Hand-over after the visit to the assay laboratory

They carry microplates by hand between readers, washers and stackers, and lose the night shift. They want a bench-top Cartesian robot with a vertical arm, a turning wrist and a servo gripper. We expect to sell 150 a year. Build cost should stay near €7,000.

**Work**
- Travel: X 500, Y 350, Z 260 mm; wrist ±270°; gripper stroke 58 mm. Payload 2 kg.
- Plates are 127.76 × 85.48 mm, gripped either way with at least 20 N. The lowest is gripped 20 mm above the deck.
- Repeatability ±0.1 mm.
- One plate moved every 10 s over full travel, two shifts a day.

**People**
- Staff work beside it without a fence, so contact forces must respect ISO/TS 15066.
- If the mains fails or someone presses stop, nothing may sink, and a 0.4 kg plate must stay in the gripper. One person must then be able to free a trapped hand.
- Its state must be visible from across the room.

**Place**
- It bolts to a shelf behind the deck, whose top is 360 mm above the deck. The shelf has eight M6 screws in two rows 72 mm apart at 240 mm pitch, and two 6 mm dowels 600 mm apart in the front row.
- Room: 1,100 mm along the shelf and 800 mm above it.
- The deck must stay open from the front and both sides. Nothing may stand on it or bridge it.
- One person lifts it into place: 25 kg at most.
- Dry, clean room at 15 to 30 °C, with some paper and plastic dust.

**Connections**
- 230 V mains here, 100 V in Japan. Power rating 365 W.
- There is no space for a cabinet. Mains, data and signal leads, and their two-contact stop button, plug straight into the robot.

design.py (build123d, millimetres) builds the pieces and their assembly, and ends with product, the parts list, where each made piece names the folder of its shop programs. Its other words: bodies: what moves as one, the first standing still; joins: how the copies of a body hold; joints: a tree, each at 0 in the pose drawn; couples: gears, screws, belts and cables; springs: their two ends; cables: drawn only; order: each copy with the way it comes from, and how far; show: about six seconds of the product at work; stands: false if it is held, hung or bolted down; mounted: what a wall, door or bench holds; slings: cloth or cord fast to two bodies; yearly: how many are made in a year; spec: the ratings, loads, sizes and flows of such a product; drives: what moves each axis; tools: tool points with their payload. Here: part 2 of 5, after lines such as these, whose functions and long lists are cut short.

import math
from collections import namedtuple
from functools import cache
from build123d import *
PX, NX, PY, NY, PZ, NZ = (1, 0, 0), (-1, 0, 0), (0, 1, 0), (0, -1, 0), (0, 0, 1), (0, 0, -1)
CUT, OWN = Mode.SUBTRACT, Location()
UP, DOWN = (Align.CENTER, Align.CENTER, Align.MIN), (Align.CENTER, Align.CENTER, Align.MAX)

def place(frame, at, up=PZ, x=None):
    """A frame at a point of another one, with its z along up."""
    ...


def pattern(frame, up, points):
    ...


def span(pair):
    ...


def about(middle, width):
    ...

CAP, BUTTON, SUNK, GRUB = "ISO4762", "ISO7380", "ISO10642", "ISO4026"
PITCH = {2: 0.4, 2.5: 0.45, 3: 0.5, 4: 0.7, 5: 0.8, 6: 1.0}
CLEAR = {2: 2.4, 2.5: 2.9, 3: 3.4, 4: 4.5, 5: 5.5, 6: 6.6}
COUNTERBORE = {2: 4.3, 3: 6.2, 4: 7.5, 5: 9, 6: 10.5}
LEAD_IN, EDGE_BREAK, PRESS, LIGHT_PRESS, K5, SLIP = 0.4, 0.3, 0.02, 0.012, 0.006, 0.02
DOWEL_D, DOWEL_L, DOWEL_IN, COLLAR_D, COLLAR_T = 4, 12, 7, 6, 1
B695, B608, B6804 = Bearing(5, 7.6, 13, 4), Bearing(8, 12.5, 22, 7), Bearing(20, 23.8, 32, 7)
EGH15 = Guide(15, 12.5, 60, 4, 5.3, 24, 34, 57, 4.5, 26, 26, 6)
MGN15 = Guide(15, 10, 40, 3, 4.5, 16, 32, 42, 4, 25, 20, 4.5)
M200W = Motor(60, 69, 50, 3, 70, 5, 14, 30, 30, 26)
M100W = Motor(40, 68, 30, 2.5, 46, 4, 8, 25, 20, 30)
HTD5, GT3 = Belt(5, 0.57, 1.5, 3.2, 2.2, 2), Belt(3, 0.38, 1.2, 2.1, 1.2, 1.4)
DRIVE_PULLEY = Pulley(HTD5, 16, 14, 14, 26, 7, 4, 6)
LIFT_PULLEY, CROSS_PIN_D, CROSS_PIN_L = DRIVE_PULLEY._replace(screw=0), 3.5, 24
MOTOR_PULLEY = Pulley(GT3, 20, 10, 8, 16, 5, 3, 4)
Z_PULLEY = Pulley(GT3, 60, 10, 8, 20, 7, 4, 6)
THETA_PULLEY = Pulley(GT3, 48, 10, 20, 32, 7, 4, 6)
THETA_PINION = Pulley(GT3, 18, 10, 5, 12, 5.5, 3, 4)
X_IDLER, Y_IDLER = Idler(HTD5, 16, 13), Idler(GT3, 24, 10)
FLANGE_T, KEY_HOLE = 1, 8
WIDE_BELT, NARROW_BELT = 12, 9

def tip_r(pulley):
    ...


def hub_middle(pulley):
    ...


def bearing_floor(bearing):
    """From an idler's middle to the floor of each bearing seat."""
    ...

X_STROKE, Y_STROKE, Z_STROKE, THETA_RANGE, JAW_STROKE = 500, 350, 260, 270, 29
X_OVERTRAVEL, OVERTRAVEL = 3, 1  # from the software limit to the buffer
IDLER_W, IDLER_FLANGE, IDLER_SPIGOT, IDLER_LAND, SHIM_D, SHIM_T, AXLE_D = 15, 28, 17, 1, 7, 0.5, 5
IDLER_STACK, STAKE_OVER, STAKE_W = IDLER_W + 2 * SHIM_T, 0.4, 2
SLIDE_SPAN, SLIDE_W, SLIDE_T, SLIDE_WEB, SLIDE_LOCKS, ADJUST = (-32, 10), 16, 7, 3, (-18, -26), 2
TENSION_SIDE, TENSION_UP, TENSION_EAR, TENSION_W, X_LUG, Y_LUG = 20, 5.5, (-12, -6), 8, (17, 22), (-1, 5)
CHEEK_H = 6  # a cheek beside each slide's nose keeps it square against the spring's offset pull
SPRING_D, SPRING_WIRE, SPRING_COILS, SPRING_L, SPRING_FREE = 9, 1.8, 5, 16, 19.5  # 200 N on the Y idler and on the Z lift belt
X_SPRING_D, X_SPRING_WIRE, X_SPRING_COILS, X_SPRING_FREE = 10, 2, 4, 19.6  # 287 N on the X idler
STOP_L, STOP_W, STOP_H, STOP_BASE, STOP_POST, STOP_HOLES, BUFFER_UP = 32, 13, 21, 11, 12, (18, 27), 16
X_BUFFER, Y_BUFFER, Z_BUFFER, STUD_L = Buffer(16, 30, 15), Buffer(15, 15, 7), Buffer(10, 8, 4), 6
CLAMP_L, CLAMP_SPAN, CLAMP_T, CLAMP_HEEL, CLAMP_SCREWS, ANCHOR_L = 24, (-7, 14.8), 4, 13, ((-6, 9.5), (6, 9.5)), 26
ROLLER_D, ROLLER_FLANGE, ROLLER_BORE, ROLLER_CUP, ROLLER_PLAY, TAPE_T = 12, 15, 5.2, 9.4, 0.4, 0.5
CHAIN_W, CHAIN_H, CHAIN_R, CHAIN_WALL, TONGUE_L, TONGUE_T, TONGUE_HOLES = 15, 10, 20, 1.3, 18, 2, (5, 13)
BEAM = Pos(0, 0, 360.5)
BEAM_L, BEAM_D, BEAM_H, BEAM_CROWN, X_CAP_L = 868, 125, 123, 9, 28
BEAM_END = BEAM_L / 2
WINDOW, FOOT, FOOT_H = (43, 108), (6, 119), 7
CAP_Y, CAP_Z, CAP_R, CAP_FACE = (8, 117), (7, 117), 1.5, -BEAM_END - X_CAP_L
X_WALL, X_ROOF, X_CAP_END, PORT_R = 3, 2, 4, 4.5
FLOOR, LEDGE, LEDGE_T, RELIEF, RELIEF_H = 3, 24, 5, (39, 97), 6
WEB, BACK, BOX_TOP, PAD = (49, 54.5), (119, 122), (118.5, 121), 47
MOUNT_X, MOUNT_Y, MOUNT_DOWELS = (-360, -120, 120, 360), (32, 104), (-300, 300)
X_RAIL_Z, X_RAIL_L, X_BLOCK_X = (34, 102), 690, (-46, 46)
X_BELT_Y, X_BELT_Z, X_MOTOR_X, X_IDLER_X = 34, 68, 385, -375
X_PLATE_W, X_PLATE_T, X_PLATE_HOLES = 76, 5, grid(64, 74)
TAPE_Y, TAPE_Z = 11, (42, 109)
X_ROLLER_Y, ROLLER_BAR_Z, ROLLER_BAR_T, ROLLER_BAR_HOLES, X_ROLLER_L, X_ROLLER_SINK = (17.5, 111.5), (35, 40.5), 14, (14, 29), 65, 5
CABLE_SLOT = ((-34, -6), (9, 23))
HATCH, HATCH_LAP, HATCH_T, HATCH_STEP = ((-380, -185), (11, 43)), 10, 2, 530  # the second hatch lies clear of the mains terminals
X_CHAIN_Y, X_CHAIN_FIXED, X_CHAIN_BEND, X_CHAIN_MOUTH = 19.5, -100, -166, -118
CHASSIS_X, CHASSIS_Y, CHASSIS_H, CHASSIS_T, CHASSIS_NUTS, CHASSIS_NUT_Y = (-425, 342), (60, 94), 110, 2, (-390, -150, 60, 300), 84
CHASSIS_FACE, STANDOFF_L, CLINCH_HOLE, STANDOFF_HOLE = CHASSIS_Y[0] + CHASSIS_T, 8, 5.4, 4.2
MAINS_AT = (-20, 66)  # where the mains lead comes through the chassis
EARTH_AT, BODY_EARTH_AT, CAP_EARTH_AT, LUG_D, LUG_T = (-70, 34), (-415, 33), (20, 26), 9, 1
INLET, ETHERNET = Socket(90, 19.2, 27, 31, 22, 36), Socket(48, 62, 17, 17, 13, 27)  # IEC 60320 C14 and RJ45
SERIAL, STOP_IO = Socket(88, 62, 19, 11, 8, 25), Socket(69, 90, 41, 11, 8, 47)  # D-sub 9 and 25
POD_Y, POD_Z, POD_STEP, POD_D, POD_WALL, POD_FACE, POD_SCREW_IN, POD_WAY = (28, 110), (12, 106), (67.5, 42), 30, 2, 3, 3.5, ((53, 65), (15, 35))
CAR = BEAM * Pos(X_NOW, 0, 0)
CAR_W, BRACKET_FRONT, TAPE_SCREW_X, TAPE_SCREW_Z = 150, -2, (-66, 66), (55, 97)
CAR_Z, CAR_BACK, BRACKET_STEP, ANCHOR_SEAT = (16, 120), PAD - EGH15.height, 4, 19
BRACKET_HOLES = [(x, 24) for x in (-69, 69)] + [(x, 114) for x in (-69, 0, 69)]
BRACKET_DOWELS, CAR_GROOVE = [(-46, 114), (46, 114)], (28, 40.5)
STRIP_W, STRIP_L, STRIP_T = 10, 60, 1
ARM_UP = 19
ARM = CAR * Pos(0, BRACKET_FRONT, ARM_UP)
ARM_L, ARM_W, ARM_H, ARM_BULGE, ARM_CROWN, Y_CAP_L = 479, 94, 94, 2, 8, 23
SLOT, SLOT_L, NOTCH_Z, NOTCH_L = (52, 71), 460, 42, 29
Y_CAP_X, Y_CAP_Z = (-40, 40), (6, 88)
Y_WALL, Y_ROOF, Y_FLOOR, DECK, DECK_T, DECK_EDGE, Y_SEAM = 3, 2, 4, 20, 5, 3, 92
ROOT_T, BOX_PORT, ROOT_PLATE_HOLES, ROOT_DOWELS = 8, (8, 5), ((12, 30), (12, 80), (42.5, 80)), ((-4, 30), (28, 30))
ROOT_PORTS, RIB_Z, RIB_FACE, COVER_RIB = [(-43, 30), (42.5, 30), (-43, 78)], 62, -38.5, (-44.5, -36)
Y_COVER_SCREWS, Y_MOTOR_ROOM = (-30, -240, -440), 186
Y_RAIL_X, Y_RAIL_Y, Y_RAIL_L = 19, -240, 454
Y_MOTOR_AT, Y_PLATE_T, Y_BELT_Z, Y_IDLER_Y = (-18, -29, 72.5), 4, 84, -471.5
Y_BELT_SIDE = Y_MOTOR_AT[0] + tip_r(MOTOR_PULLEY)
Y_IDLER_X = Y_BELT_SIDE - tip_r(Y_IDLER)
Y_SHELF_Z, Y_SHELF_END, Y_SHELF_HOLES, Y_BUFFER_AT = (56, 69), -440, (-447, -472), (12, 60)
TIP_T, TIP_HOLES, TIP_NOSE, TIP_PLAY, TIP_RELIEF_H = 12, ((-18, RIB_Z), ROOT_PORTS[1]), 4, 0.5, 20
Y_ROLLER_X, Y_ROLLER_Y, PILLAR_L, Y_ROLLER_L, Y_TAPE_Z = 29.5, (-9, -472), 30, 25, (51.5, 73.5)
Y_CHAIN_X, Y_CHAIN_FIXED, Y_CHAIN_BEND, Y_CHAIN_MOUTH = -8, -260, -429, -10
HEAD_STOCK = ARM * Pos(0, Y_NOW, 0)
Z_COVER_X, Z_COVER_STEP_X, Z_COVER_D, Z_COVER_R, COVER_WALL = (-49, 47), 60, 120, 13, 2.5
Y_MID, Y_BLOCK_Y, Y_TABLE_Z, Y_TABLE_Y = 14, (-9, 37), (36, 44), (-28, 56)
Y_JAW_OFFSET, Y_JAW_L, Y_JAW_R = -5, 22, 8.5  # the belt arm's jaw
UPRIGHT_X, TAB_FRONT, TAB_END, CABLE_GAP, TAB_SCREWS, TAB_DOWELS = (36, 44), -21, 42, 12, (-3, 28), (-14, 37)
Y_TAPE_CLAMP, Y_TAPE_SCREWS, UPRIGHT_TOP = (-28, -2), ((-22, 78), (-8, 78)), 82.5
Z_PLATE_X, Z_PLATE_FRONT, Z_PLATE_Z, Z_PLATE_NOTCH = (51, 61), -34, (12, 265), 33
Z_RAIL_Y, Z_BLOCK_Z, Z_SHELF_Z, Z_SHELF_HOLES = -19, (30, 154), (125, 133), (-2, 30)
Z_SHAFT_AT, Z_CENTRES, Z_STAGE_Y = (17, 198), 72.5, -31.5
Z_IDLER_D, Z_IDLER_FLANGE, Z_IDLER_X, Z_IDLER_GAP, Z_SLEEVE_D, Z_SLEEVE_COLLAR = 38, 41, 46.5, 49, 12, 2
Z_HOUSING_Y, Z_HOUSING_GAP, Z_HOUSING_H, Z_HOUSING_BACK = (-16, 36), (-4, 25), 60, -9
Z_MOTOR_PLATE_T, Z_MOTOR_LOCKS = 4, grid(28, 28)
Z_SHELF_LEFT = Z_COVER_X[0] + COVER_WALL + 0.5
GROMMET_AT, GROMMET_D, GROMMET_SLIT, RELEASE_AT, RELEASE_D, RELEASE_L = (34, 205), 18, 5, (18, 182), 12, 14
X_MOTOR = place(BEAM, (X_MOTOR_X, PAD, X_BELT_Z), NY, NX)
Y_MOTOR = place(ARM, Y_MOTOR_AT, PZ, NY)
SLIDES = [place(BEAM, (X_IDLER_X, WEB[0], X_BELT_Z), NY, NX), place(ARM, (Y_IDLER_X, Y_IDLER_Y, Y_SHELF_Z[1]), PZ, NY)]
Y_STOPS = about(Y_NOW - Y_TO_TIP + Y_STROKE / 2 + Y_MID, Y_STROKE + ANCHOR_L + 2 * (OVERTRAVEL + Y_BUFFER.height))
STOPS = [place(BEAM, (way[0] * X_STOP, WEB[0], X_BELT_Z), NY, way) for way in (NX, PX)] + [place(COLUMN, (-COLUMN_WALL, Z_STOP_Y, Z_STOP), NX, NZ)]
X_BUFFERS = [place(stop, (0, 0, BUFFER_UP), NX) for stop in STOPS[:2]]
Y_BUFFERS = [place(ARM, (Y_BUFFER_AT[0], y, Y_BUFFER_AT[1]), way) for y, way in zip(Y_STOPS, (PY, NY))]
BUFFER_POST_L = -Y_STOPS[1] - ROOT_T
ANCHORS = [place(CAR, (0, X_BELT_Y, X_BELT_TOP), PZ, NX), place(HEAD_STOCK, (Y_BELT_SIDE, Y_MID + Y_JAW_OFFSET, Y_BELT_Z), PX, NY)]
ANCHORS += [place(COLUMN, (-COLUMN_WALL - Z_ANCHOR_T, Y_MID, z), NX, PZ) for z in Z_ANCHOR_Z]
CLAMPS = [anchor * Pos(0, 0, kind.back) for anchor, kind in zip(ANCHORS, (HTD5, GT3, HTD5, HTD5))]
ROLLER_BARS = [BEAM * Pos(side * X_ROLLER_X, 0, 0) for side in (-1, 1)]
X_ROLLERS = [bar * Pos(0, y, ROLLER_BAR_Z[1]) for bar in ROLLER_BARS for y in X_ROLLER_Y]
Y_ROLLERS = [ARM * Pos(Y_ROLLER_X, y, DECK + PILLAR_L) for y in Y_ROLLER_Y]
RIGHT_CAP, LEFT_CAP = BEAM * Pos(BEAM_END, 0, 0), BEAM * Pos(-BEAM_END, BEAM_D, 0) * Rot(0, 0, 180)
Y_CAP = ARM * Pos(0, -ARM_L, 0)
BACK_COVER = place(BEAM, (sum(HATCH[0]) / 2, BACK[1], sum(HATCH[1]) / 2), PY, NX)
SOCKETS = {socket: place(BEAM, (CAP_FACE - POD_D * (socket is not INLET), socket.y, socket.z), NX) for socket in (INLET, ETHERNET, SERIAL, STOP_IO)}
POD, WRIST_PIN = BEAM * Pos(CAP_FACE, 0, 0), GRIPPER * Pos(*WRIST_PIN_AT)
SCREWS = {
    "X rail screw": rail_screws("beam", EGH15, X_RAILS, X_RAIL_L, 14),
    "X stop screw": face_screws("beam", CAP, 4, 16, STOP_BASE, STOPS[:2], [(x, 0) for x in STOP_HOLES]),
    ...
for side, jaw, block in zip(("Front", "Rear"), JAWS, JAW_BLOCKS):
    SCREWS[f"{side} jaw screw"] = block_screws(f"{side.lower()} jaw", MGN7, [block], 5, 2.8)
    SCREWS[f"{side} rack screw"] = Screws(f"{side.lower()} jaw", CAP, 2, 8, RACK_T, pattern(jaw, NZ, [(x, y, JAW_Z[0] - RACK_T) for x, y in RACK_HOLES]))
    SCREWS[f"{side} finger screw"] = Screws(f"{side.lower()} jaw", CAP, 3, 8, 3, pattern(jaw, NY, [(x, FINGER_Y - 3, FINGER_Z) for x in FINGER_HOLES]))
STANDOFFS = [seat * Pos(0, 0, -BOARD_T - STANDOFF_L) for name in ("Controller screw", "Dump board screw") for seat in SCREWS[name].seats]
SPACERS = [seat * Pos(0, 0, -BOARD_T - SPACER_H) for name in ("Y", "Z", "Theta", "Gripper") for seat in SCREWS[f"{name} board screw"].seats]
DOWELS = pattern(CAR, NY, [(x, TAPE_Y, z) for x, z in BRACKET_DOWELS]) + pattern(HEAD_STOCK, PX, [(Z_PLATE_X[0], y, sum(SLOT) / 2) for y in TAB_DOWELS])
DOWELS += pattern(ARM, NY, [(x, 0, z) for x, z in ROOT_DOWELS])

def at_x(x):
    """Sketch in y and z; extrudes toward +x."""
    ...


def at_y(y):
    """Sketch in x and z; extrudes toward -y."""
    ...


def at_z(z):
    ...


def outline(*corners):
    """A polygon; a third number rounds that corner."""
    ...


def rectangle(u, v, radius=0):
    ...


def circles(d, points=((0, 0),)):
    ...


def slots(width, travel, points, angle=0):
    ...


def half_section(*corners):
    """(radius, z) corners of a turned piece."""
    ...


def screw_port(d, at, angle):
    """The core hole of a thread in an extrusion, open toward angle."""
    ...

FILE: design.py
def tangents(wheels, out):
    """Ends of the straight runs round wheels (x, y, radius; negative if wrapped clockwise), moved to the right by out."""
    runs = []
    for (x0, y0, r0), (x1, y1, r1) in zip(wheels, wheels[1:]):
        angle = math.atan2(y1 - y0, x1 - x0) - math.asin((r1 - r0) / math.hypot(x1 - x0, y1 - y0))
        right = Vector(math.sin(angle), -math.cos(angle))
        runs.append((Vector(x0, y0) + right * (r0 + out), Vector(x1, y1) + right * (r1 + out)))
    return runs


def band(wheels, thickness, endless=True):
    sides = [tangents(wheels + wheels[:1] * endless, out) for out in (thickness, 0)]
    with BuildSketch() as sketch:
        for group, mode in (((sides[:1], Mode.ADD), (sides[1:], CUT)) if endless else ((sides, Mode.ADD),)):
            with BuildLine():
                for runs in group:
                    for start, end in runs:
                        Line(start, end)
                    for (start, end), (onward, _) in zip(runs, runs[1:] + runs[:1] * endless):
                        TangentArc(end, onward, tangent=end - start)
                if not endless:
                    Line(sides[0][0][0], sides[1][0][0])
                    Line(sides[0][-1][1], sides[1][-1][1])
            make_face(mode=mode)
    return sketch.sketch


def seats_in(frame, seats):
    return [frame.inverse() * seat for seat in seats]


def thread_holes(frame, mouths, d, depth, blind=True):
    """Tapped holes from their mouths; a blind one has its core hole two pitches deeper, and the drill's point."""
    core, run_on = (d - PITCH[d]) / 2, depth + 2 * PITCH[d]
    with Locations(*seats_in(frame, mouths)):
        Cylinder(d / 2, depth, align=DOWN, mode=CUT)
        if blind:
            Cylinder(core, run_on, align=DOWN, mode=CUT)
            with Locations((0, 0, -run_on)):
                Cone(0, core, core * math.tan(math.radians(20)), align=DOWN, mode=CUT)


def tapped(name, frame, through=0, only=slice(None)):
    """The threads that these screws go into: blind, or through a wall of that thickness."""
    screws = SCREWS[name]
    depth = through or math.ceil(2 * (screws.length - screws.grip + 1.5 * PITCH[screws.d])) / 2
    thread_holes(frame, [seat * Pos(0, 0, -screws.grip) for seat in screws.seats[only]], screws.d, depth, not through)


def drilled(name, frame, sink=0, only=slice(None)):
    """The holes that these screws pass, counterbored by sink; a countersunk one runs on by sink through a drafted wall."""
    screws = SCREWS[name]
    with Locations(*seats_in(frame, screws.seats[only])):
        Cylinder(CLEAR[screws.d] / 2, screws.grip + sink * (screws.kind == SUNK), align=DOWN, mode=CUT)
        if screws.kind == SUNK:
            with Locations((0, 0, sink)):
                Cone(0, 1.12 * screws.d + sink, 1.12 * screws.d + sink, align=DOWN, mode=CUT)
        elif sink:
            Cylinder(COUNTERBORE[screws.d] / 2, sink, align=UP, mode=CUT)


def plain_holes(frame, mouths, d, depth, lead_in=0):
    with Locations(*seats_in(frame, mouths)):
        Cylinder(d / 2, depth, align=DOWN, mode=CUT)
        if lead_in:
            Cone(d / 2 - lead_in, d / 2 + lead_in, 2 * lead_in, align=DOWN, mode=CUT)


def locating_holes(frame, dowel, diamond_pin, depth):
    """Slip fits for the two pins of the mating piece, with room for the diamond pin's collar."""
    turn, recess = Rot(180, 0, 0), COLLAR_T + 0.2
    plain_holes(frame, [diamond_pin * turn], COUNTERBORE[3], recess)
    for pin, sunk in ((dowel, 0), (diamond_pin, recess)):
        plain_holes(frame, [pin * Pos(0, 0, sunk) * turn], DOWEL_D + 0.03, depth - sunk, LEAD_IN)


def belt_grooves(frame, anchor, kind=HTD5, width=WIDE_BELT):
    """Grooves that take the belt's teeth."""
    each_side = int((ANCHOR_L - kind.groove - 1) / 2 // kind.pitch)
    grooves = slots(kind.groove, width - 2, [(k * kind.pitch, 0) for k in range(-each_side, each_side + 1)], 90)
    extrude(Plane(frame.inverse() * anchor) * grooves, -kind.depth, mode=CUT)


# ---------------------------------------------------------------- X beam
def beam_section(wall=0, roof=0):
    with BuildSketch() as sketch:
        radius = (BEAM_D ** 2 / 4 + BEAM_CROWN ** 2) / (2 * BEAM_CROWN)
        with Locations((BEAM_D / 2, BEAM_H + BEAM_CROWN - radius)):
            Circle(radius - roof)
        add(rectangle((wall, BEAM_D - wall), (wall, 2 * BEAM_H)), mode=Mode.INTERSECT)
        if not wall:
            fillet(sketch.vertices(), 2)
    return sketch.sketch


RAIL_SHOULDER = X_RAIL_Z[0] - EGH15.rail_w / 2


def x_body_section(stock=0):
    """Foot, floor and a closed box for the electronics; stock is left on the rail pads and under the foot."""
    pads = [(y, z + rise) for z in X_RAIL_Z[::-1] for y, rise in ((WEB[0], 8), (PAD - stock, 8), (PAD - stock, -8), (WEB[0], -8))]
    with BuildSketch() as sketch:
        add(outline((FOOT[0], -FOOT_H - stock), (FOOT[1], -FOOT_H - stock), (FOOT[1], 0), (BACK[1], 0, 1), (BACK[1], BOX_TOP[1], 1), (WEB[0], BOX_TOP[1], 1), *pads,
                    (WEB[0], FLOOR, 3), (LEDGE, FLOOR), (LEDGE, 0), (FOOT[0], 0)))
        for relief, roof in ((RELIEF, RELIEF_H - FOOT_H), ((FOOT[0] + X_WALL, LEDGE + 1), -LEDGE_T)):
            add(rectangle(relief, (-2 * FOOT_H, roof), 2), mode=CUT)
        add(rectangle((PAD - 1.5, WEB[0]), (RAIL_SHOULDER - 3, RAIL_SHOULDER + stock)))
        add(rectangle((PAD, WEB[1]), about(ROLLER_BAR_HOLES[0], 8), 1))
        add(rectangle((WEB[1], BACK[0]), (FLOOR, BOX_TOP[0]), 2), mode=CUT)
        for z, angle in zip(CAP_Z, (135, 225)):
            add(circles(2 * PORT_R - 1, [(CAP_Y[1], z - 0.2)]))
            add(screw_port(4, (CAP_Y[1], z), angle), mode=CUT)
        add(rectangle((CAP_Y[1] - 3, BACK[0]), (FLOOR, FLOOR + 2)))
    return sketch.sketch


def cap_threads(y, heights):
    mouths = [place(OWN, (way[0] * BEAM_END, y, z), way) for way in (NX, PX) for z in heights]
    thread_holes(OWN, mouths, 4, 10, blind=False)


@cache
def make_x_body():
    with BuildPart() as part:
        extrude(at_x(-BEAM_END) * x_body_section(), BEAM_L)
        chamfer(part.edges().filter_by(lambda edge: abs(edge.center().X) > BEAM_END - 1 and edge.center().Z < -EDGE_BREAK), EDGE_BREAK)
        motor_notch = rectangle((X_MOTOR_X - M200W.frame / 2 - 4, BEAM_END + 10), about(X_BELT_Z, M200W.frame + 4), 6)
        extrude(at_y(WEB[1]) * motor_notch, WEB[1] - PAD, mode=CUT)
        extrude(at_y(WEB[1]) * rectangle(*CABLE_SLOT, 6), WEB[1] - PAD, mode=CUT)
        for step in (0, HATCH_STEP):
            extrude(at_y(BACK[1]) * rectangle([x + step for x in HATCH[0]], HATCH[1], 6), X_WALL, mode=CUT)
        for name, wall in (("X rail screw", WEB[1] - PAD), ("X motor plate screw", WEB[1] - PAD), ("X stop screw", span(WEB)), ("X slide screw", span(WEB)),
                           ("Tension block screw", span(WEB)), ("Front cover screw", LEDGE_T), ("X carrier foot screw", LEDGE_T), ("Back cover screw", X_WALL)):
            tapped(name, BEAM, wall)
        tapped("Roller bar screw", BEAM)
        tapped("Earth screw", BEAM, FLOOR + FOOT_H, only=slice(1))
        cap_threads(CAP_Y[1], CAP_Z)
        drilled("Chassis screw", BEAM)
        # The stand takes eight M6 screws and two dowels 6 H7
        thread_holes(OWN, pattern(OWN, NZ, [(x, y, -FOOT_H) for x in MOUNT_X for y in MOUNT_Y]), 6, FOOT_H + FLOOR, blind=False)
        chamfer(part.edges().filter_by(GeomType.CIRCLE).group_by(Axis.Z)[0], EDGE_BREAK)
        plain_holes(OWN, pattern(OWN, NZ, [(x, MOUNT_Y[0], -FOOT_H) for x in MOUNT_DOWELS]), 6, FOOT_H + FLOOR, LEAD_IN)
    return part.part


def x_top_section():
    with BuildSketch() as sketch:
        add(beam_section())
        add(beam_section(X_WALL, X_ROOF), mode=CUT)
        add(rectangle((0, BEAM_D), (WINDOW[1], 2 * BEAM_H)), mode=Mode.INTERSECT)
        add(rectangle((1, CAP_Y[0] + 4), (CAP_Z[1] - 4, CAP_Z[1] + 4), 2))
        add(screw_port(4, (CAP_Y[0], CAP_Z[1]), 0), mode=CUT)
        add(outline((X_WALL, CAP_Z[1] + 3), (CAP_Y[0] + 2, CAP_Z[1] + 3), (CAP_Y[0] + 2, BEAM_H + 1), (X_WALL, BEAM_H - 1)))
    return sketch.sketch


PORT_CUT, PORT_CUT_Z = about(0, X_STROKE + CAR_W + 2 * (X_OVERTRAVEL + X_BUFFER.squeeze) + 14), CAR_Z[1] + 1


@cache
def make_x_top_cover():
    with BuildPart() as part:
        extrude(at_x(-BEAM_END) * x_top_section(), BEAM_L)
        # The screw port is milled away where the carriage runs
        extrude(at_z(PORT_CUT_Z) * rectangle(PORT_CUT, (X_WALL, LEDGE), 6), -12, mode=CUT)
        cap_threads(CAP_Y[0], CAP_Z[1:])
    return part.part


def x_front_section():
    with BuildSketch() as sketch:
        add(outline((0, 0, 2), (LEDGE - 0.3, 0), (LEDGE - 0.3, FLOOR), (CAP_Y[0] + 4, FLOOR), (CAP_Y[0] + 4, CAP_Z[0] + 4, 3),
                    (X_WALL, CAP_Z[0] + 4, 1), (X_WALL, WINDOW[0], 0.5), (0, WINDOW[0], 0.5)))
        add(screw_port(4, (CAP_Y[0], CAP_Z[0]), 45), mode=CUT)
    return sketch.sketch


@cache
def make_x_front_cover():
    with BuildPart() as part:
        extrude(at_x(-BEAM_END) * x_front_section(), BEAM_L)
        drilled("Front cover screw", BEAM)
        plain_holes(BEAM, SCREWS["X carrier foot screw"].seats, CLEAR[3], FLOOR + TONGUE_T)
        cap_threads(CAP_Y[0], CAP_Z[:1])
    return part.part


@cache
def make_x_end_cap():
    side, corner, low, top = X_WALL, CAP_Y[0] + 6, CAP_Z[0] + 6, CAP_Z[1] - 5
    left = [(BEAM_D / 2 - 22, BEAM_H + 4.5, 20), (corner, BEAM_H + 0.5, 6.5), (corner, top, 3), (side, top, 6.5), (side, low, 6.5), (corner, low, 3), (corner, side, 6.5)]
    with BuildPart() as part:
        extrude(at_x(0) * beam_section(), X_CAP_L)
        fillet(part.faces().sort_by(Axis.X)[-1].edges(), CAP_R)
        extrude(at_x(0) * outline(*left, *[(BEAM_D - y, z, r) for y, z, r in left[::-1]]), X_CAP_L - X_CAP_END, mode=CUT)
        drilled("X cap screw", RIGHT_CAP, sink=6, only=slice(4))
    return part.part


def socket_openings(frame, sockets, wall):
    for socket in sockets:
        opening = rectangle(about(0, socket.width + 0.6), about(0, socket.height + 0.6), 2.5)
        extrude(Plane(frame.inverse() * SOCKETS[socket]) * opening, -wall, mode=CUT)


@cache
def make_x_connector_cap():
    with BuildPart() as part:
        add(make_x_end_cap())
        socket_openings(LEFT_CAP, [INLET], X_CAP_END)
        extrude(LEFT_CAP.inverse() * POD * (at_x(0) * rectangle(*POD_WAY, 4.5)), X_CAP_END, mode=CUT)
        tapped("Socket screw", LEFT_CAP, X_CAP_END, only=slice(2))
        tapped("Earth screw", LEFT_CAP, X_CAP_END, only=slice(1, 2))
        drilled("Socket housing screw", LEFT_CAP)
    return part.part


@cache
def make_socket_housing():
    """Gives the data sockets room for their wires, which go down inside it and enter the beam under the tape"""
    (front, rear), (low, top), (leg, step), wall = POD_Y, POD_Z, POD_STEP, POD_WALL
    room = outline((front + wall, low + wall, 12), (leg - wall, low + wall, 5.5), (leg - wall, step + wall, 5.5 + wall), (rear - wall, step + wall, 12), (rear - wall, top - wall, 12), (front + wall, top - wall, 12))
    with BuildPart() as part:
        extrude(at_x(0) * outline((front, low, 3), (leg, low, 3), (leg, step, 5.5), (rear, step, 3), (rear, top, 3), (front, top, 3)), -POD_D)
        extrude(at_x(0) * room, POD_FACE - POD_D, mode=CUT)
        socket_openings(POD, [ETHERNET, SERIAL, STOP_IO], POD_FACE)
        tapped("Socket screw", POD, POD_FACE, only=slice(2, None))
        tapped("Socket housing screw", POD)
    return part.part


@cache
def make_x_back_cover():
    with BuildPart() as part:
        extrude(rectangle(about(0, span(HATCH[0]) + 2 * HATCH_LAP), about(0, span(HATCH[1]) + 2 * HATCH_LAP), 4), HATCH_T)
        drilled("Back cover screw", BACK_COVER, only=slice(4))
        drilled("Battery screw", BACK_COVER, only=slice(2))
    return part.part


@cache
def make_chassis():
    (back, front), top = CHASSIS_Y, FLOOR + CHASSIS_H
    angle = outline((back, FLOOR, 2 * CHASSIS_T), (front, FLOOR), (front, FLOOR + CHASSIS_T), (CHASSIS_FACE, FLOOR + CHASSIS_T, CHASSIS_T), (CHASSIS_FACE, top), (back, top))
    with BuildPart() as part:
        extrude(at_x(CHASSIS_X[0]) * angle, span(CHASSIS_X))
        extrude(at_y(CHASSIS_FACE) * rectangle(CABLE_SLOT[0], (CABLE_SLOT[1][0] + 5, CABLE_SLOT[1][1] + 5), 6), CHASSIS_T, mode=CUT)
        extrude(at_z(FLOOR) * circles(CLINCH_HOLE, [(x, CHASSIS_NUT_Y) for x in CHASSIS_NUTS]), CHASSIS_T, mode=CUT)
        extrude(at_y(CHASSIS_FACE) * circles(4, [EARTH_AT]), CHASSIS_T, mode=CUT)
        extrude(at_y(CHASSIS_FACE) * circles(GROMMET_D, [MAINS_AT]), CHASSIS_T, mode=CUT)
        plain_holes(BEAM, [at * Pos(0, 0, CHASSIS_T) for at in STANDOFFS], STANDOFF_HOLE, CHASSIS_T)
        drilled("Supply screw", BEAM)
    return part.part


@cache
def make_x_motor_plate():
    with BuildPart() as part:
        extrude(rectangle(about(0, X_PLATE_W), about(0, 2 * (X_BELT_Z - RAIL_SHOULDER) - 0.6), 3), X_PLATE_T)
        plain_holes(OWN, [place(OWN, (0, 0, 0), NZ)], M200W.pilot + 0.1, X_PLATE_T, LEAD_IN)
        drilled("X motor screw, thread lock", X_MOTOR)
        drilled("X motor plate screw", X_MOTOR)
    return part.part


@cache
def make_roller_bar():
    (low, high), (front, rear), stem = ROLLER_BAR_Z, (X_ROLLER_Y[0] - 6, X_ROLLER_Y[1] + 6), about((PAD + WEB[1]) / 2, 10.5)
    foot = ROLLER_BAR_HOLES[0] - 6
    tee = outline((stem[0], foot, 2), (stem[1], foot, 2), (stem[1], low, 6), (rear, low), (rear, high), (front, high), (front, low), (stem[0], low, 6))
    with BuildPart() as part:
        extrude(at_x(-ROLLER_BAR_T / 2) * tee, ROLLER_BAR_T)
        drilled("Roller bar screw", ROLLER_BARS[0], only=slice(2))
        thread_holes(ROLLER_BARS[0], X_ROLLERS[:2], 4, high - low, blind=False)
    return part.part


# ---------------------------------------------------------------- Pieces that the axes share
def seal_roller(axle_l, sink=0):
    """The flanges guide the tape; the axle's head may lie sunk in the top."""
    length = axle_l + sink - ROLLER_PLAY
    with BuildPart() as part:
        extrude(circles(ROLLER_D), length)
        for z in (0, length - FLANGE_T):
            extrude(at_z(z) * circles(ROLLER_FLANGE), FLANGE_T)
        Hole(ROLLER_BORE / 2)
        if sink:
            extrude(at_z(length) * circles(ROLLER_CUP), -sink, mode=CUT)
    return part.part


@cache
def make_x_seal_roller():
    return seal_roller(X_ROLLER_L, X_ROLLER_SINK)


@cache
def make_y_seal_roller():
    return seal_roller(Y_ROLLER_L)


def pulley_profile(pulley):
    """(radius, z) of the blank from the toothed end to the hub; the belt runs at z = 0."""
    top, tip = pulley.width / 2, tip_r(pulley)
    flange, hub_end = round(tip + pulley.belt.flange), -top - FLANGE_T - pulley.hub_l
    nose = [(B6804.ring / 2 - 0.2, hub_end), (B6804.ring / 2 - 0.2, hub_end - 1)] if pulley is THETA_PULLEY else []
    return [(tip, top), (tip, -top), (flange, -top), (flange, -top - FLANGE_T), (pulley.hub / 2, -top - FLANGE_T), (pulley.hub / 2, hub_end), *nose]


def tooth_grooves(wheel):
    with BuildSketch() as sketch:
        with PolarLocations(tip_r(wheel) - wheel.belt.depth + wheel.belt.groove, wheel.teeth):
            SlotOverall(2 * wheel.belt.groove, wheel.belt.groove)
    return sketch.sketch


def toothed_pulley(pulley):
    profile, bore = pulley_profile(pulley), pulley.bore / 2
    top, end, mouth = profile[0][1], profile[-1][1], place(OWN, (pulley.hub / 2, 0, hub_middle(pulley)), PX)
    with BuildPart() as part:
        revolve(half_section(*profile, (bore + LEAD_IN, end), (bore, end + LEAD_IN), (bore, top - LEAD_IN), (bore + LEAD_IN, top)), Axis.Z)
        extrude(at_z(top) * tooth_grooves(pulley), -pulley.width, mode=CUT)
        if pulley.screw:
            thread_holes(OWN, [mouth], pulley.screw, pulley.hub / 2, blind=False)
        else:
            plain_holes(OWN, [mouth], CROSS_PIN_D, pulley.hub)
    return part.part


@cache
def make_drive_pulley():
    return toothed_pulley(DRIVE_PULLEY)


@cache
def make_motor_pulley():
    return toothed_pulley(MOTOR_PULLEY)


@cache
def make_z_lift_pulley():
    return toothed_pulley(LIFT_PULLEY)


@cache
def make_z_reduction_pulley():
    """The motor plate's four screws are locked through it, with the belt under tension."""
    with BuildPart() as part:
        add(toothed_pulley(Z_PULLEY))
        extrude(circles(KEY_HOLE, Z_MOTOR_LOCKS), Z_PULLEY.width, both=True, mode=CUT)
    return part.part


@cache
def make_theta_pulley():
    return toothed_pulley(THETA_PULLEY)


@cache
def make_theta_motor_pulley():
    return toothed_pulley(THETA_PINION)


def idler_blank(bearing, *rim):
    """A wheel with a bearing seat in each face; rim is its outside from the top down."""
    seat, face, floor = (bearing.outside - LIGHT_PRESS) / 2, IDLER_W / 2, bearing_floor(bearing)
    half = [(seat + LEAD_IN, face), (seat, face - LEAD_IN), (seat, floor), (bearing.outside / 2 - IDLER_LAND, floor)]
    revolve(half_section(*rim, *[(r, -z) for r, z in half], *half[::-1]), Axis.Z)


def idler_profile(idler):
    face, side, tip = IDLER_W / 2, idler.width / 2, tip_r(idler)
    return [((IDLER_SPIGOT + 2 * PRESS) / 2, z) for z in (face, side)] + [(tip, side), (tip, -side), (IDLER_FLANGE / 2, -side), (IDLER_FLANGE / 2, -face)]


def toothed_idler(idler):
    """One flange is turned on; the other is pressed onto a spigot once the teeth are cut."""
    with BuildPart() as part:
        idler_blank(B695, *idler_profile(idler))
        extrude(tooth_grooves(idler), idler.width / 2, both=True, mode=CUT)
    return part.part


def staked_idler(idler):
    """Four lugs are staked from the spigot over the pressed flange."""
    with BuildPart() as part:
        add(toothed_idler(idler))
        with BuildSketch(at_z(idler.width / 2 + FLANGE_T)):
            with PolarLocations(IDLER_SPIGOT / 2, 4):
                Rectangle(2 * STAKE_OVER, STAKE_W)
        extrude(amount=STAKE_OVER)
    return part.part


@cache
def make_x_idler():
    return staked_idler(X_IDLER)


@cache
def make_y_idler():
    return staked_idler(Y_IDLER)


@cache
def make_z_idler():
    half = [(Z_IDLER_FLANGE / 2, IDLER_W / 2), (Z_IDLER_FLANGE / 2, IDLER_W / 2 - FLANGE_T), (Z_IDLER_D / 2, IDLER_W / 2 - FLANGE_T)]
    with BuildPart() as part:
        idler_blank(B608, *half, *[(r, -z) for r, z in half[::-1]])
    return part.part


def z_sleeve_profile():
    (front, rear), seat, collar = (y - Y_MID for y in Z_HOUSING_GAP), (B608.bore + K5) / 2, Z_SLEEVE_D / 2
    face, back = -IDLER_W / 2, -IDLER_W / 2 - Z_SLEEVE_COLLAR
    return [(seat - LEAD_IN, rear), (seat, rear - LEAD_IN), (seat, face), (collar, face), (collar, back), (B608.bore / 2, back), (B608.bore / 2, front + 0.1)]


@cache
def make_z_idler_sleeve():
    profile, bore = z_sleeve_profile(), (AXLE_D + 0.1) / 2
    with BuildPart() as part:
        revolve(half_section((bore, profile[0][1]), *profile, (bore, profile[-1][1])), Axis.Z)
    return part.part


@cache
def make_idler_slide():
    (tail, nose), side, (back, face), ear = SLIDE_SPAN, SLIDE_W / 2, TENSION_EAR, about(TENSION_SIDE, TENSION_W)
    plan = outline((tail, -side, 2), (nose, -side, 2), (nose, side, 2), (face, side, 4.5), (face, ear[1]), (back, ear[1]), (back, side, 4.5), (tail, side, 2))
    with BuildPart() as part:
        extrude(plan, SLIDE_T)
        extrude(rectangle(TENSION_EAR, ear), 2 * TENSION_UP)
        extrude(slots(CLEAR[4], abs(span(SLIDE_LOCKS)) + 2 * ADJUST, [(sum(SLIDE_LOCKS) / 2, 0)]), SLIDE_T, mode=CUT)
        extrude(at_z(SLIDE_WEB) * slots(COUNTERBORE[4], 2 * (SLIDE_LOCKS[0] + ADJUST - tail), [(tail, 0)]), SLIDE_T, mode=CUT)
        tapped("X tension screw", SLIDES[0], span(TENSION_EAR))
        tapped("X idler screw, thread lock", SLIDES[0], SLIDE_T)
    return part.part


@cache
def make_x_tension_block():
    (face, seat), side = X_LUG, TENSION_SIDE + TENSION_UP
    with BuildPart() as part:
        extrude(outline((face, -side), (seat + 5, -side), (seat + 5, 8), (seat, 12, 5.5), (seat, side), (face, side)), 2 * TENSION_UP)
        extrude(outline((0, -side), (seat, -side), (seat, 0), (face, 0), (face, -SLIDE_W / 2, 5.5), (0, -SLIDE_W / 2)), CHEEK_H)
        drilled("Tension block screw", SLIDES[0])
        drilled("X tension screw", SLIDES[0])
    return part.part


@cache
def make_stop_block():
    with BuildPart() as part:
        extrude(rectangle((0, STOP_L), about(0, STOP_W)), STOP_BASE)
        extrude(rectangle((0, STOP_POST), about(0, STOP_W)), STOP_H)
        drilled("Z stop screw", STOPS[2])
        thread_holes(STOPS[0], X_BUFFERS[:1], 4, STOP_POST, blind=False)
    return part.part


@cache
def make_belt_clamp():
    with BuildPart() as part:
        extrude(rectangle(about(0, CLAMP_L), CLAMP_SPAN), CLAMP_T)
        extrude(rectangle(about(0, CLAMP_L), (CLAMP_HEEL, CLAMP_SPAN[1])), -HTD5.back)
        drilled("X clamp screw", CLAMPS[0])
    return part.part


def coil(outside, wire, length):
    with BuildPart() as part:
        extrude(circles(outside), length)
        Hole(outside / 2 - wire)
    return part.part


@cache
def make_belt_spring():
    return coil(SPRING_D, SPRING_WIRE, SPRING_L)


@cache
def make_x_belt_spring():
    return coil(X_SPRING_D, X_SPRING_WIRE, SPRING_L)


# ---------------------------------------------------------------- X carriage
@cache
def make_x_carriage():
    half, (low, high), lug = CAR_W / 2, CAR_Z, FLOOR + 2 * CHAIN_R
    lug_end = X_CHAIN_MOUTH + TONGUE_L
    plate = outline((X_CHAIN_MOUTH, low, 3), (half, low, 3), (half, high, 3), (-half, high, 3), (-half, CAR_GROOVE[0], 6), (lug_end + 12, CAR_GROOVE[0], 6),
                    (lug_end, lug), (X_CHAIN_MOUTH, lug))
    with BuildPart() as part:
        extrude(at_y(CAR_BACK) * plate, CAR_BACK - TAPE_Y)
        extrude(at_y(TAPE_Y) * rectangle((X_CHAIN_MOUTH, half), about(sum(TAPE_Z) / 2, span(TAPE_Z) + 1)), -TAPE_T, mode=CUT)
        extrude(at_y(TAPE_Y) * rectangle((-half - 12, 10), CAR_GROOVE, 6), -9, mode=CUT)
        extrude(at_y(CAR_BACK) * rectangle(about(0, ANCHOR_L + 0.2), (X_BELT_Z - 15, high + 10), 6), CAR_BACK - ANCHOR_SEAT, mode=CUT)
        for x in X_BLOCK_X:
            extrude(at_y(CAR_BACK) * rectangle(about(x, 50), about(X_BELT_Z, 28), 6), 7, mode=CUT)
        drilled("X block screw", CAR, sink=5)
        drilled("X anchor screw, thread lock", CAR, sink=5)
        tapped("Bracket screw, thread lock", CAR, CAR_BACK - TAPE_Y)
        tapped("X carrier head screw", CAR)
        plain_holes(CAR, DOWELS[:2], DOWEL_D - PRESS, CAR_BACK - TAPE_Y, LEAD_IN)
    return part.part


@cache
def make_x_belt_anchor():
    with BuildPart() as part:
        extrude(rectangle(about(0, ANCHOR_L), (-8.5, X_BELT_Y - ANCHOR_SEAT)), -20)
        belt_grooves(OWN, OWN)
        tapped("X clamp screw", ANCHORS[0])
        tapped("X anchor screw, thread lock", ANCHORS[0])
    return part.part


@cache
def make_arm_bracket():
    with BuildPart() as part:
        extrude(at_y(TAPE_Y) * rectangle(about(0, CAR_W), (CAR_Z[0] + 2, CAR_Z[1]), 3), TAPE_Y - BRACKET_STEP)
        extrude(at_y(BRACKET_STEP) * rectangle(about(0, CAR_W), (WINDOW[0] + 1, WINDOW[1] - 1)), BRACKET_STEP - BRACKET_FRONT)
        extrude(at_y(TAPE_Y) * outline((-30, CAR_GROOVE[0], 6), (4, CAR_GROOVE[0], 6), (4, 75, 6), (-46, 75, 6), (-46, 56, 6), (-30, 56, 3)), TAPE_Y - BRACKET_STEP - 1, mode=CUT)
        extrude(at_y(TAPE_Y) * rectangle((-46, -30), (56, 75), 6), TAPE_Y - BRACKET_FRONT, mode=CUT)
        # The tape strips slide into their rebates from the sides
        for edge, x in zip(about(0, CAR_W), TAPE_SCREW_X):
            rebate = rectangle(about(edge, 2 * abs(edge - x) + STRIP_W + 0.6), about(sum(TAPE_Z) / 2, STRIP_L + 0.6), STRIP_W / 2 + 0.3)
            extrude(at_y(TAPE_Y) * rebate, STRIP_T + 0.3, mode=CUT)
        drilled("Bracket screw, thread lock", CAR, sink=4.2)
        for name in ("Arm root screw", "Root plate screw, thread lock", "Root block screw", "Y motor plate screw"):
            drilled(name, CAR, sink=8)
        tapped("X tape screw", CAR, TAPE_Y - BRACKET_FRONT)
        plain_holes(CAR, SCREWS["X tape screw"].seats, 8.5, 0.6)
        locating_holes(CAR, *DOWELS[:2], TAPE_Y - BRACKET_STEP)
        plain_holes(CAR, DOWELS[4:], DOWEL_D - PRESS, TAPE_Y - BRACKET_FRONT, LEAD_IN)
    return part.part


@cache
def make_tape_strip():
    with BuildPart() as part:
        extrude(slots(STRIP_W, STRIP_L - STRIP_W, [(0, 0)], 90), STRIP_T)
    return part.part

# ---------------------------------------------------------------- Y arm
def arm_section(wall=0, roof=0, floor=0):
    """Bulged sides under a crown."""
    side = (ARM_H ** 2 / 4 + ARM_BULGE ** 2) / (2 * ARM_BULGE)
    crown = (ARM_W ** 2 / 4 + ARM_CROWN ** 2) / (2 * ARM_CROWN)
    with BuildSketch() as sketch:
        with Locations((0, ARM_H + ARM_CROWN - crown)):
            Circle(crown - roof)
        for way in (-1, 1):
            with Locations(Pos(way * (side - ARM_W / 2 - ARM_BULGE), ARM_H / 2) * Rot(0, 0, 90)):
                Circle(side - wall, mode=Mode.INTERSECT)
        add(rectangle((-ARM_W, ARM_W), (floor, 2 * ARM_H)), mode=Mode.INTERSECT)
        if not wall:
            fillet(sketch.vertices(), 3)
    return sketch.sketch


def y_body_section(stock=0):
    """A trough with a closed box under the rail; stock is left on the rail's seat."""
    inner = ARM_W / 2 - 1
    with BuildSketch() as sketch:
        add(arm_section())
        add(arm_section(Y_WALL, Y_ROOF, Y_FLOOR), mode=CUT)
        add(outline((-ARM_W, Y_SEAM), (0, Y_SEAM), (0, SLOT[1]), (ARM_W, SLOT[1]), (ARM_W, 2 * ARM_H), (-ARM_W, 2 * ARM_H)), mode=CUT)
        add(outline((DECK_EDGE, 1), (DECK_EDGE + Y_WALL, 1), (DECK_EDGE + Y_WALL, DECK - DECK_T, 2), (inner + 1, DECK - DECK_T), (inner + 1, DECK), (DECK_EDGE, DECK, 1)))
        if stock:
            add(rectangle(about(Y_RAIL_X, MGN15.rail_w + 1), (DECK, DECK + stock)))
        add(rectangle((-inner - 1.5, RIB_FACE), about(RIB_Z, 11), 1))
        for x, angle in zip(Y_CAP_X, (0, 180)):
            add(rectangle(sorted((x - math.copysign(PORT_R, x), math.copysign(inner, x))), (2, Y_CAP_Z[0] + 5), 1))
            add(screw_port(4, (x, Y_CAP_Z[0]), angle), mode=CUT)
        add(circles(2 * PORT_R, [BOX_PORT]))
        add(screw_port(4, BOX_PORT, 45), mode=CUT)
        for x, z in ROOT_PORTS:
            add(rectangle(sorted((x - math.copysign(PORT_R, x), math.copysign(inner + 1.5, x))), about(z, 2 * PORT_R), 1.2))
            add(screw_port(5, (x, z), 0 if x < 0 else 180), mode=CUT)
        add(rectangle(COVER_RIB, (Y_CAP_Z[1] - 5, ARM_H)), mode=CUT)
        add(rectangle((-inner, COVER_RIB[0]), (Y_CAP_Z[1] - 6, Y_SEAM)))
    return sketch.sketch


@cache
def make_y_body():
    with BuildPart() as part:
        extrude(at_y(-ROOT_T) * y_body_section(), ARM_L - ROOT_T)
        extrude(at_z(SLOT[0]) * rectangle((40, ARM_W), (-SLOT_L, 0)), ARM_H, mode=CUT)
        extrude(at_z(NOTCH_Z) * rectangle((40, ARM_W), (-NOTCH_L - 0.3, 0)), ARM_H, mode=CUT)
        # The screw port is milled away beside the motor and its board
        extrude(at_z(Y_FLOOR) * rectangle((RIB_FACE + 0.2, 0), (-Y_MOTOR_ROOM, 10), 9), 8, mode=CUT)
        tapped("Y rail screw", ARM, DECK_T)
        tapped("Y carrier foot screw", ARM, Y_FLOOR)
        thread_holes(ARM, SPACERS[:4], 3, Y_FLOOR, blind=False)
        thread_holes(ARM, [Y_ROLLERS[1] * Pos(0, 0, -PILLAR_L)], 4, DECK_T, blind=False)
        tapped("Rail box screw", ARM, 10)
        tapped("Arm root screw", ARM, 16, only=slice(3))
        tapped("Arm root screw", ARM, only=slice(3, 4))
        tapped("Tip plate screw", ARM, 16, only=slice(1, 2))
        tapped("Y cap screw", ARM, 10, only=slice(2))
        drilled("Y shelf screw", ARM, sink=5)
        drilled("Y cover screw", ARM, sink=2)
    return part.part


def y_cover_section():
    with BuildSketch() as sketch:
        add(arm_section())
        add(arm_section(Y_WALL, Y_ROOF, Y_FLOOR), mode=CUT)
        add(outline((-ARM_W, Y_SEAM), (0, Y_SEAM), (0, SLOT[1]), (ARM_W, SLOT[1]), (ARM_W, -1), (-ARM_W, -1)), mode=CUT)
        add(outline((COVER_RIB[0], Y_CAP_Z[1] - 4.5, 1), (COVER_RIB[1], Y_CAP_Z[1] - 4.5, 1), (COVER_RIB[1], ARM_H + 2), (COVER_RIB[0], ARM_H)))
        add(outline((-COVER_RIB[1], Y_CAP_Z[1] - 4, 2), (ARM_W / 2 - 1, Y_CAP_Z[1] - 4), (ARM_W / 2 - 1, ARM_H - 1), (-COVER_RIB[1], ARM_H + 2)))
        add(screw_port(4, (Y_CAP_X[1], Y_CAP_Z[1]), 180), mode=CUT)
    return sketch.sketch


@cache
def make_y_cover():
    with BuildPart() as part:
        extrude(at_y(-ROOT_T) * y_cover_section(), ARM_L - ROOT_T)
        tapped("Y cover screw", ARM, span(COVER_RIB))
        tapped("Y cap screw", ARM, only=slice(2, 3))
        tapped("Y cap screw", ARM, 10, only=slice(3, 4))
    return part.part


@cache
def make_y_end_cap():
    side, boss, low, high = ARM_W / 2 - Y_WALL, Y_CAP_X[1] - 6, Y_CAP_Z[0] + 6, Y_CAP_Z[1] - 6
    right = [(boss, Y_WALL, 5.5), (boss, low, 3), (side, low, 5.5), (side, high, 5.5), (boss, high, 3), (boss, ARM_H, 5.5)]
    port_x, port_z = TIP_HOLES[1]
    with BuildPart() as part:
        extrude(at_y(0) * arm_section(), Y_CAP_L)
        fillet(part.faces().sort_by(Axis.Y)[0].edges(), CAP_R)
        extrude(at_y(0) * outline(*right, *[(-x, z, r) for x, z, r in right[::-1]]), Y_CAP_L - 4, mode=CUT)
        # Room for the tip plate's nose
        extrude(at_y(0) * rectangle((0, port_x + TIP_NOSE + TIP_PLAY), about(port_z, TIP_RELIEF_H), 5.5), Y_CAP_L - 4, mode=CUT)
        drilled("Y cap screw", Y_CAP, sink=6)
    return part.part


@cache
def make_y_root_plate():
    """Seats the arm's whole section, rail box included, and is bolted and pinned to the bracket"""
    motor, roller, wall = about(Y_MOTOR_AT[0], M100W.frame + 1), about(Y_ROLLER_X, ROLLER_FLANGE + 2), Y_WALL - ARM_W / 2 - 1.5
    low, rib, top = Y_TABLE_Z[0], RIB_Z - 5.5, Y_MOTOR_AT[2] + 15
    with BuildPart() as part:
        extrude(at_y(0) * arm_section(), ROOT_T)
        extrude(at_y(0) * outline((wall, low, 4.5), (motor[1], low, 4.5), (motor[1], top, 4.5), (motor[0], top, 4.5), (motor[0], rib, 1), (wall, rib, 4.5)), ROOT_T, mode=CUT)
        extrude(at_y(0) * outline((roller[0] - 2, NOTCH_Z, 4.5), (ARM_W, NOTCH_Z), (ARM_W, SLOT[1]), (roller[1], SLOT[1], 1), (roller[1], 80, 4.5), (roller[0] - 2, 80, 4.5)), ROOT_T, mode=CUT)
        extrude(at_y(0) * circles(KEY_HOLE, [(x, z - ARM_UP) for x, z in BRACKET_HOLES if not x]), ROOT_T, mode=CUT)
        for name in ("Arm root screw", "Rail box screw", "Buffer post screw"):
            drilled(name, ARM)
        tapped("Root plate screw, thread lock", ARM, ROOT_T)
        locating_holes(ARM, *DOWELS[4:], ROOT_T)
    return part.part


@cache
def make_buffer_post():
    with BuildPart() as part:
        extrude(circles(Y_BUFFER.d), -BUFFER_POST_L)
        thread_holes(OWN, [OWN], 4, STUD_L + 1.5)
        tapped("Buffer post screw", Y_BUFFERS[1])
    return part.part


@cache
def make_y_root_block():
    """Its foot carries the tape's rear roller, and its inner corner is rounded to clear the carriage"""
    side, inner, low = ARM_W / 2 + ARM_BULGE, Y_ROLLER_X + ROLLER_FLANGE / 2 + 0.5, NOTCH_Z + 0.3
    left, front, nose = Y_ROLLER_X - 5, Y_ROLLER_Y[0] - 4.5, 3
    with BuildPart() as part:
        extrude(at_z(low) * outline((inner, 0), (inner, -NOTCH_L, nose), (side, -NOTCH_L), (side, -5, 5.5), (side + 11, -5, 2), (side + 11, 0)), SLOT[1] - low - 0.3)
        extrude(at_z(low) * outline((left, 0), (left, front, 2), (inner, front, 5.5), (inner, -NOTCH_L, nose), (side, -NOTCH_L), (side, 0)), DECK + PILLAR_L - low)
        tapped("Root block screw", ARM)
        thread_holes(ARM, Y_ROLLERS[:1], 4, DECK + PILLAR_L - low, blind=False)
    return part.part


@cache
def make_y_motor_plate():
    root, half = Y_MOTOR_AT[1], M100W.frame / 2
    with BuildPart() as part:
        extrude(outline((root, -half), (half + 1, -half, 3), (half + 1, half, 3), (root, half)), Y_PLATE_T)
        extrude(rectangle((root, root + 8), (3 - half, half - 3)), 13)
        plain_holes(OWN, [place(OWN, (0, 0, 0), NZ)], M100W.pilot + 0.1, Y_PLATE_T, LEAD_IN)
        drilled("Y motor screw, thread lock", Y_MOTOR)
        tapped("Y motor plate screw", Y_MOTOR, 8)
    return part.part


Y_SHELF = ARM * Pos(0, Y_IDLER_Y, Y_SHELF_Z[0])


@cache
def make_y_idler_shelf():
    front, inner, stop, right = -ARM_L - Y_IDLER_Y, Y_SHELF_END - Y_IDLER_Y, Y_STOPS[0] - Y_IDLER_Y, Y_BUFFER_AT[0] + Y_BUFFER.d / 2
    with BuildPart() as part:
        extrude(outline((RIB_FACE, front), (right, front), (right, stop), (-8, stop, 3.5), (-12, inner, 2), (RIB_FACE, inner)), span(Y_SHELF_Z))
        extrude(rectangle(about(Y_IDLER_X + TENSION_SIDE, TENSION_W), (-Y_LUG[1], -Y_LUG[0])), span(Y_SHELF_Z) + 2 * TENSION_UP)
        extrude(rectangle((RIB_FACE + 2, Y_IDLER_X - SLIDE_W / 2), (front, 0)), span(Y_SHELF_Z) + CHEEK_H)
        tapped("Y shelf screw", Y_SHELF)
        tapped("Tip plate screw", Y_SHELF, only=slice(1))
        tapped("Y slide screw", Y_SHELF, span(Y_SHELF_Z))
        drilled("Y tension screw", Y_SHELF)
        thread_holes(Y_SHELF, Y_BUFFERS[:1], 4, STUD_L + 1.5)
    return part.part


@cache
def make_y_tip_plate():
    """Ties the idler shelf's free side, which carries the tip buffer, to the rail box; it passes under the idler slide and the seal roller"""
    (shelf_x, _), (port_x, port_z) = TIP_HOLES
    left, nose, (chin, brow), low, top = shelf_x - 2 * TIP_NOSE, port_x + TIP_NOSE, about(port_z, 2 * TIP_NOSE), DECK - DECK_T, Y_SHELF_Z[1] - TIP_PLAY
    (notch, shoulder), under = about(Y_ROLLER_X, ROLLER_D), DECK + PILLAR_L - 2 * TIP_PLAY
    with BuildPart() as part:
        extrude(at_y(0) * outline((0, low, 3), (shoulder, low, 3), (nose, chin, 3), (nose, brow, 3), (shoulder, under, 3), (notch, under, 5.5), (notch, top, 3),
                                  (left, top, 3), (left, Y_SHELF_Z[0], 3)), TIP_T)
        drilled("Tip plate screw", Y_CAP)
    return part.part


# ---------------------------------------------------------------- Y carriage and Z drive
@cache
def make_y_carriage():
    (front, rear), (low, top), (inner, outer) = Y_TABLE_Y, Y_TABLE_Z, UPRIGHT_X
    left, lug_x, lug = Y_RAIL_X - MGN15.block_w / 2 - 0.5, Y_CHAIN_X - CHAIN_W / 2, (Y_CHAIN_MOUTH, Y_CHAIN_MOUTH + TONGUE_L)
    table = outline((left, front), (outer, front), (outer, TAB_END), (inner, TAB_END, 4.5), (inner, rear, 2), (left, rear, 2),
                    (left, lug[1], 4.5), (lug_x, lug[1], 2), (lug_x, lug[0], 2), (left, lug[0], 4.5))
    with BuildPart() as part:
        extrude(at_z(low) * table, top - low)
        extrude(at_z(top) * rectangle(UPRIGHT_X, (front, TAB_END)), SLOT[1] - 1 - top)
        tab = outline((inner, front), (outer, front), (outer, TAB_FRONT, 4.5), (Z_PLATE_X[0], TAB_FRONT), (Z_PLATE_X[0], TAB_END), (inner, TAB_END))
        extrude(at_z(SLOT[0] + 1) * tab, span(SLOT) - 2)
        extrude(at_z(top) * rectangle(UPRIGHT_X, Y_TAPE_CLAMP), UPRIGHT_TOP - top)
        extrude(at_z(top - 3) * rectangle((Y_RAIL_X, Z_PLATE_X[1] + 5), about(Y_MID, CABLE_GAP), 5.5), ARM_H, mode=CUT)
        drilled("Y block screw", HEAD_STOCK, sink=4)
        drilled("Y tape screw", HEAD_STOCK)
        tapped("Belt arm screw", HEAD_STOCK, top - low)
        tapped("Y carrier head screw", HEAD_STOCK, top - low)
        tapped("Z plate screw, thread lock", HEAD_STOCK, Z_PLATE_X[0] - inner)
        plain_holes(HEAD_STOCK, DOWELS[2:4], DOWEL_D - PRESS, Z_PLATE_X[0] - inner, LEAD_IN)
    return part.part


Y_TAPE_PLATE = place(HEAD_STOCK, (UPRIGHT_X[0] - TAPE_T, sum(Y_TAPE_CLAMP) / 2, Y_TAPE_Z[0]), NX, NY)


@cache
def make_y_tape_clamp():
    across, height = about(0, span(Y_TAPE_CLAMP)), UPRIGHT_TOP - Y_TAPE_Z[0]
    with BuildPart() as part:
        extrude(rectangle(across, (0, height)), 4)
        extrude(rectangle(across, (height - 2, height)), -TAPE_T)
        tapped("Y tape screw", Y_TAPE_PLATE, 4)
    return part.part


BELT_ARM = HEAD_STOCK * Pos(0, Y_MID, Y_TABLE_Z[1])


@cache
def make_y_belt_arm():
    """Its foot meets the buffers; its jaw is set toward the tip, clear of the motor with the root buffer fully squeezed"""
    foot, bridge, jaw, top = (9, 21), (11, 21), Y_BELT_SIDE - 7, Y_BELT_Z - Y_TABLE_Z[1] + 8
    crank = outline((foot[0], 0), (foot[1], 0), (foot[1], bridge[1]), (Y_BELT_SIDE, bridge[1]), (Y_BELT_SIDE, top), (jaw, top), (jaw, bridge[0]), (foot[0], bridge[0]))
    (front, rear), knee = about(Y_JAW_OFFSET, Y_JAW_L), Y_BUFFER_AT[0] - Y_BUFFER.d / 2
    with BuildPart() as part:
        extrude(at_y(ANCHOR_L / 2) * crank, ANCHOR_L / 2 - front)
        extrude(rectangle((-ARM_W, knee), (rear, ARM_W), Y_JAW_R), top, mode=CUT)
        extrude(rectangle((knee - Y_JAW_R, ARM_W), (-ARM_W, -ANCHOR_L / 2), Y_JAW_R), top, mode=CUT)
        extrude(rectangle(foot, about(0, CABLE_GAP)), 9, mode=CUT)
        belt_grooves(BELT_ARM, ANCHORS[1], GT3, NARROW_BELT + 1)
        heel = rectangle(about(0, 2 * ANCHOR_L), (WIDE_BELT / 2, Y_BELT_Z - Y_TABLE_Z[1] - bridge[1]))
        extrude(Plane(BELT_ARM.inverse() * ANCHORS[1]) * heel, GT3.back - HTD5.back, mode=CUT)
        tapped("Y clamp screw", BELT_ARM, 7)
        drilled("Belt arm screw", BELT_ARM, sink=10)
    return part.part


@cache
def make_z_plate():
    (low, top), thick, rear = Z_PLATE_Z, span(Z_PLATE_X), TAB_END - 6
    plate = outline((Z_PLATE_FRONT, low, 2), (-2, low, 2), (-2, Z_PLATE_NOTCH, 5), (TAB_END, Z_PLATE_NOTCH, 2), (TAB_END, 80, 5), (rear, 90, 5), (rear, top, 2), (Z_PLATE_FRONT, top, 2))
    with BuildPart() as part:
        extrude(at_x(Z_PLATE_X[0]) * plate, thick)
        extrude(at_x(Z_PLATE_X[0]) * rectangle(about(Y_MID, IDLER_W + 2 * Z_SLEEVE_COLLAR + 2), about(Z_SHAFT_AT[1], Z_IDLER_GAP + Z_IDLER_FLANGE + 6), 4.5), thick, mode=CUT)
        extrude(at_x(Z_PLATE_X[0]) * rectangle(about(Y_MID, CABLE_GAP), (SLOT[0], Z_SHELF_Z[0] - 4), 4.5), thick, mode=CUT)
        for name in ("Z plate screw, thread lock", "Z block screw", "Z shelf screw", "Z housing screw"):
            drilled(name, HEAD_STOCK, sink=7)
        locating_holes(HEAD_STOCK, *DOWELS[2:4], thick)
    return part.part


Z_SHELF = HEAD_STOCK * Pos(0, 0, Z_SHELF_Z[0])


@cache
def make_z_shelf():
    left, side, corner = Z_SHELF_LEFT, Z_COVER_D / 2 - COVER_WALL, Z_COVER_R
    with BuildPart() as part:
        extrude(outline((left, -side, corner), (Z_PLATE_X[0], -side, 6), (Z_PLATE_X[0], side, 6), (left, side, corner)), span(Z_SHELF_Z))
        extrude(rectangle((0, 38), about(0, 88), 6), span(Z_SHELF_Z), mode=CUT)
        extrude(rectangle((left + 8, -7), about(0, 60), 6), span(Z_SHELF_Z), mode=CUT)
        tapped("Z shelf screw", Z_SHELF)
        tapped("Z cover screw", Z_SHELF)
        tapped("Carrier holder screw", Z_SHELF, 8)
        thread_holes(Z_SHELF, SPACERS[4:8], 3, span(Z_SHELF_Z), blind=False)
    return part.part
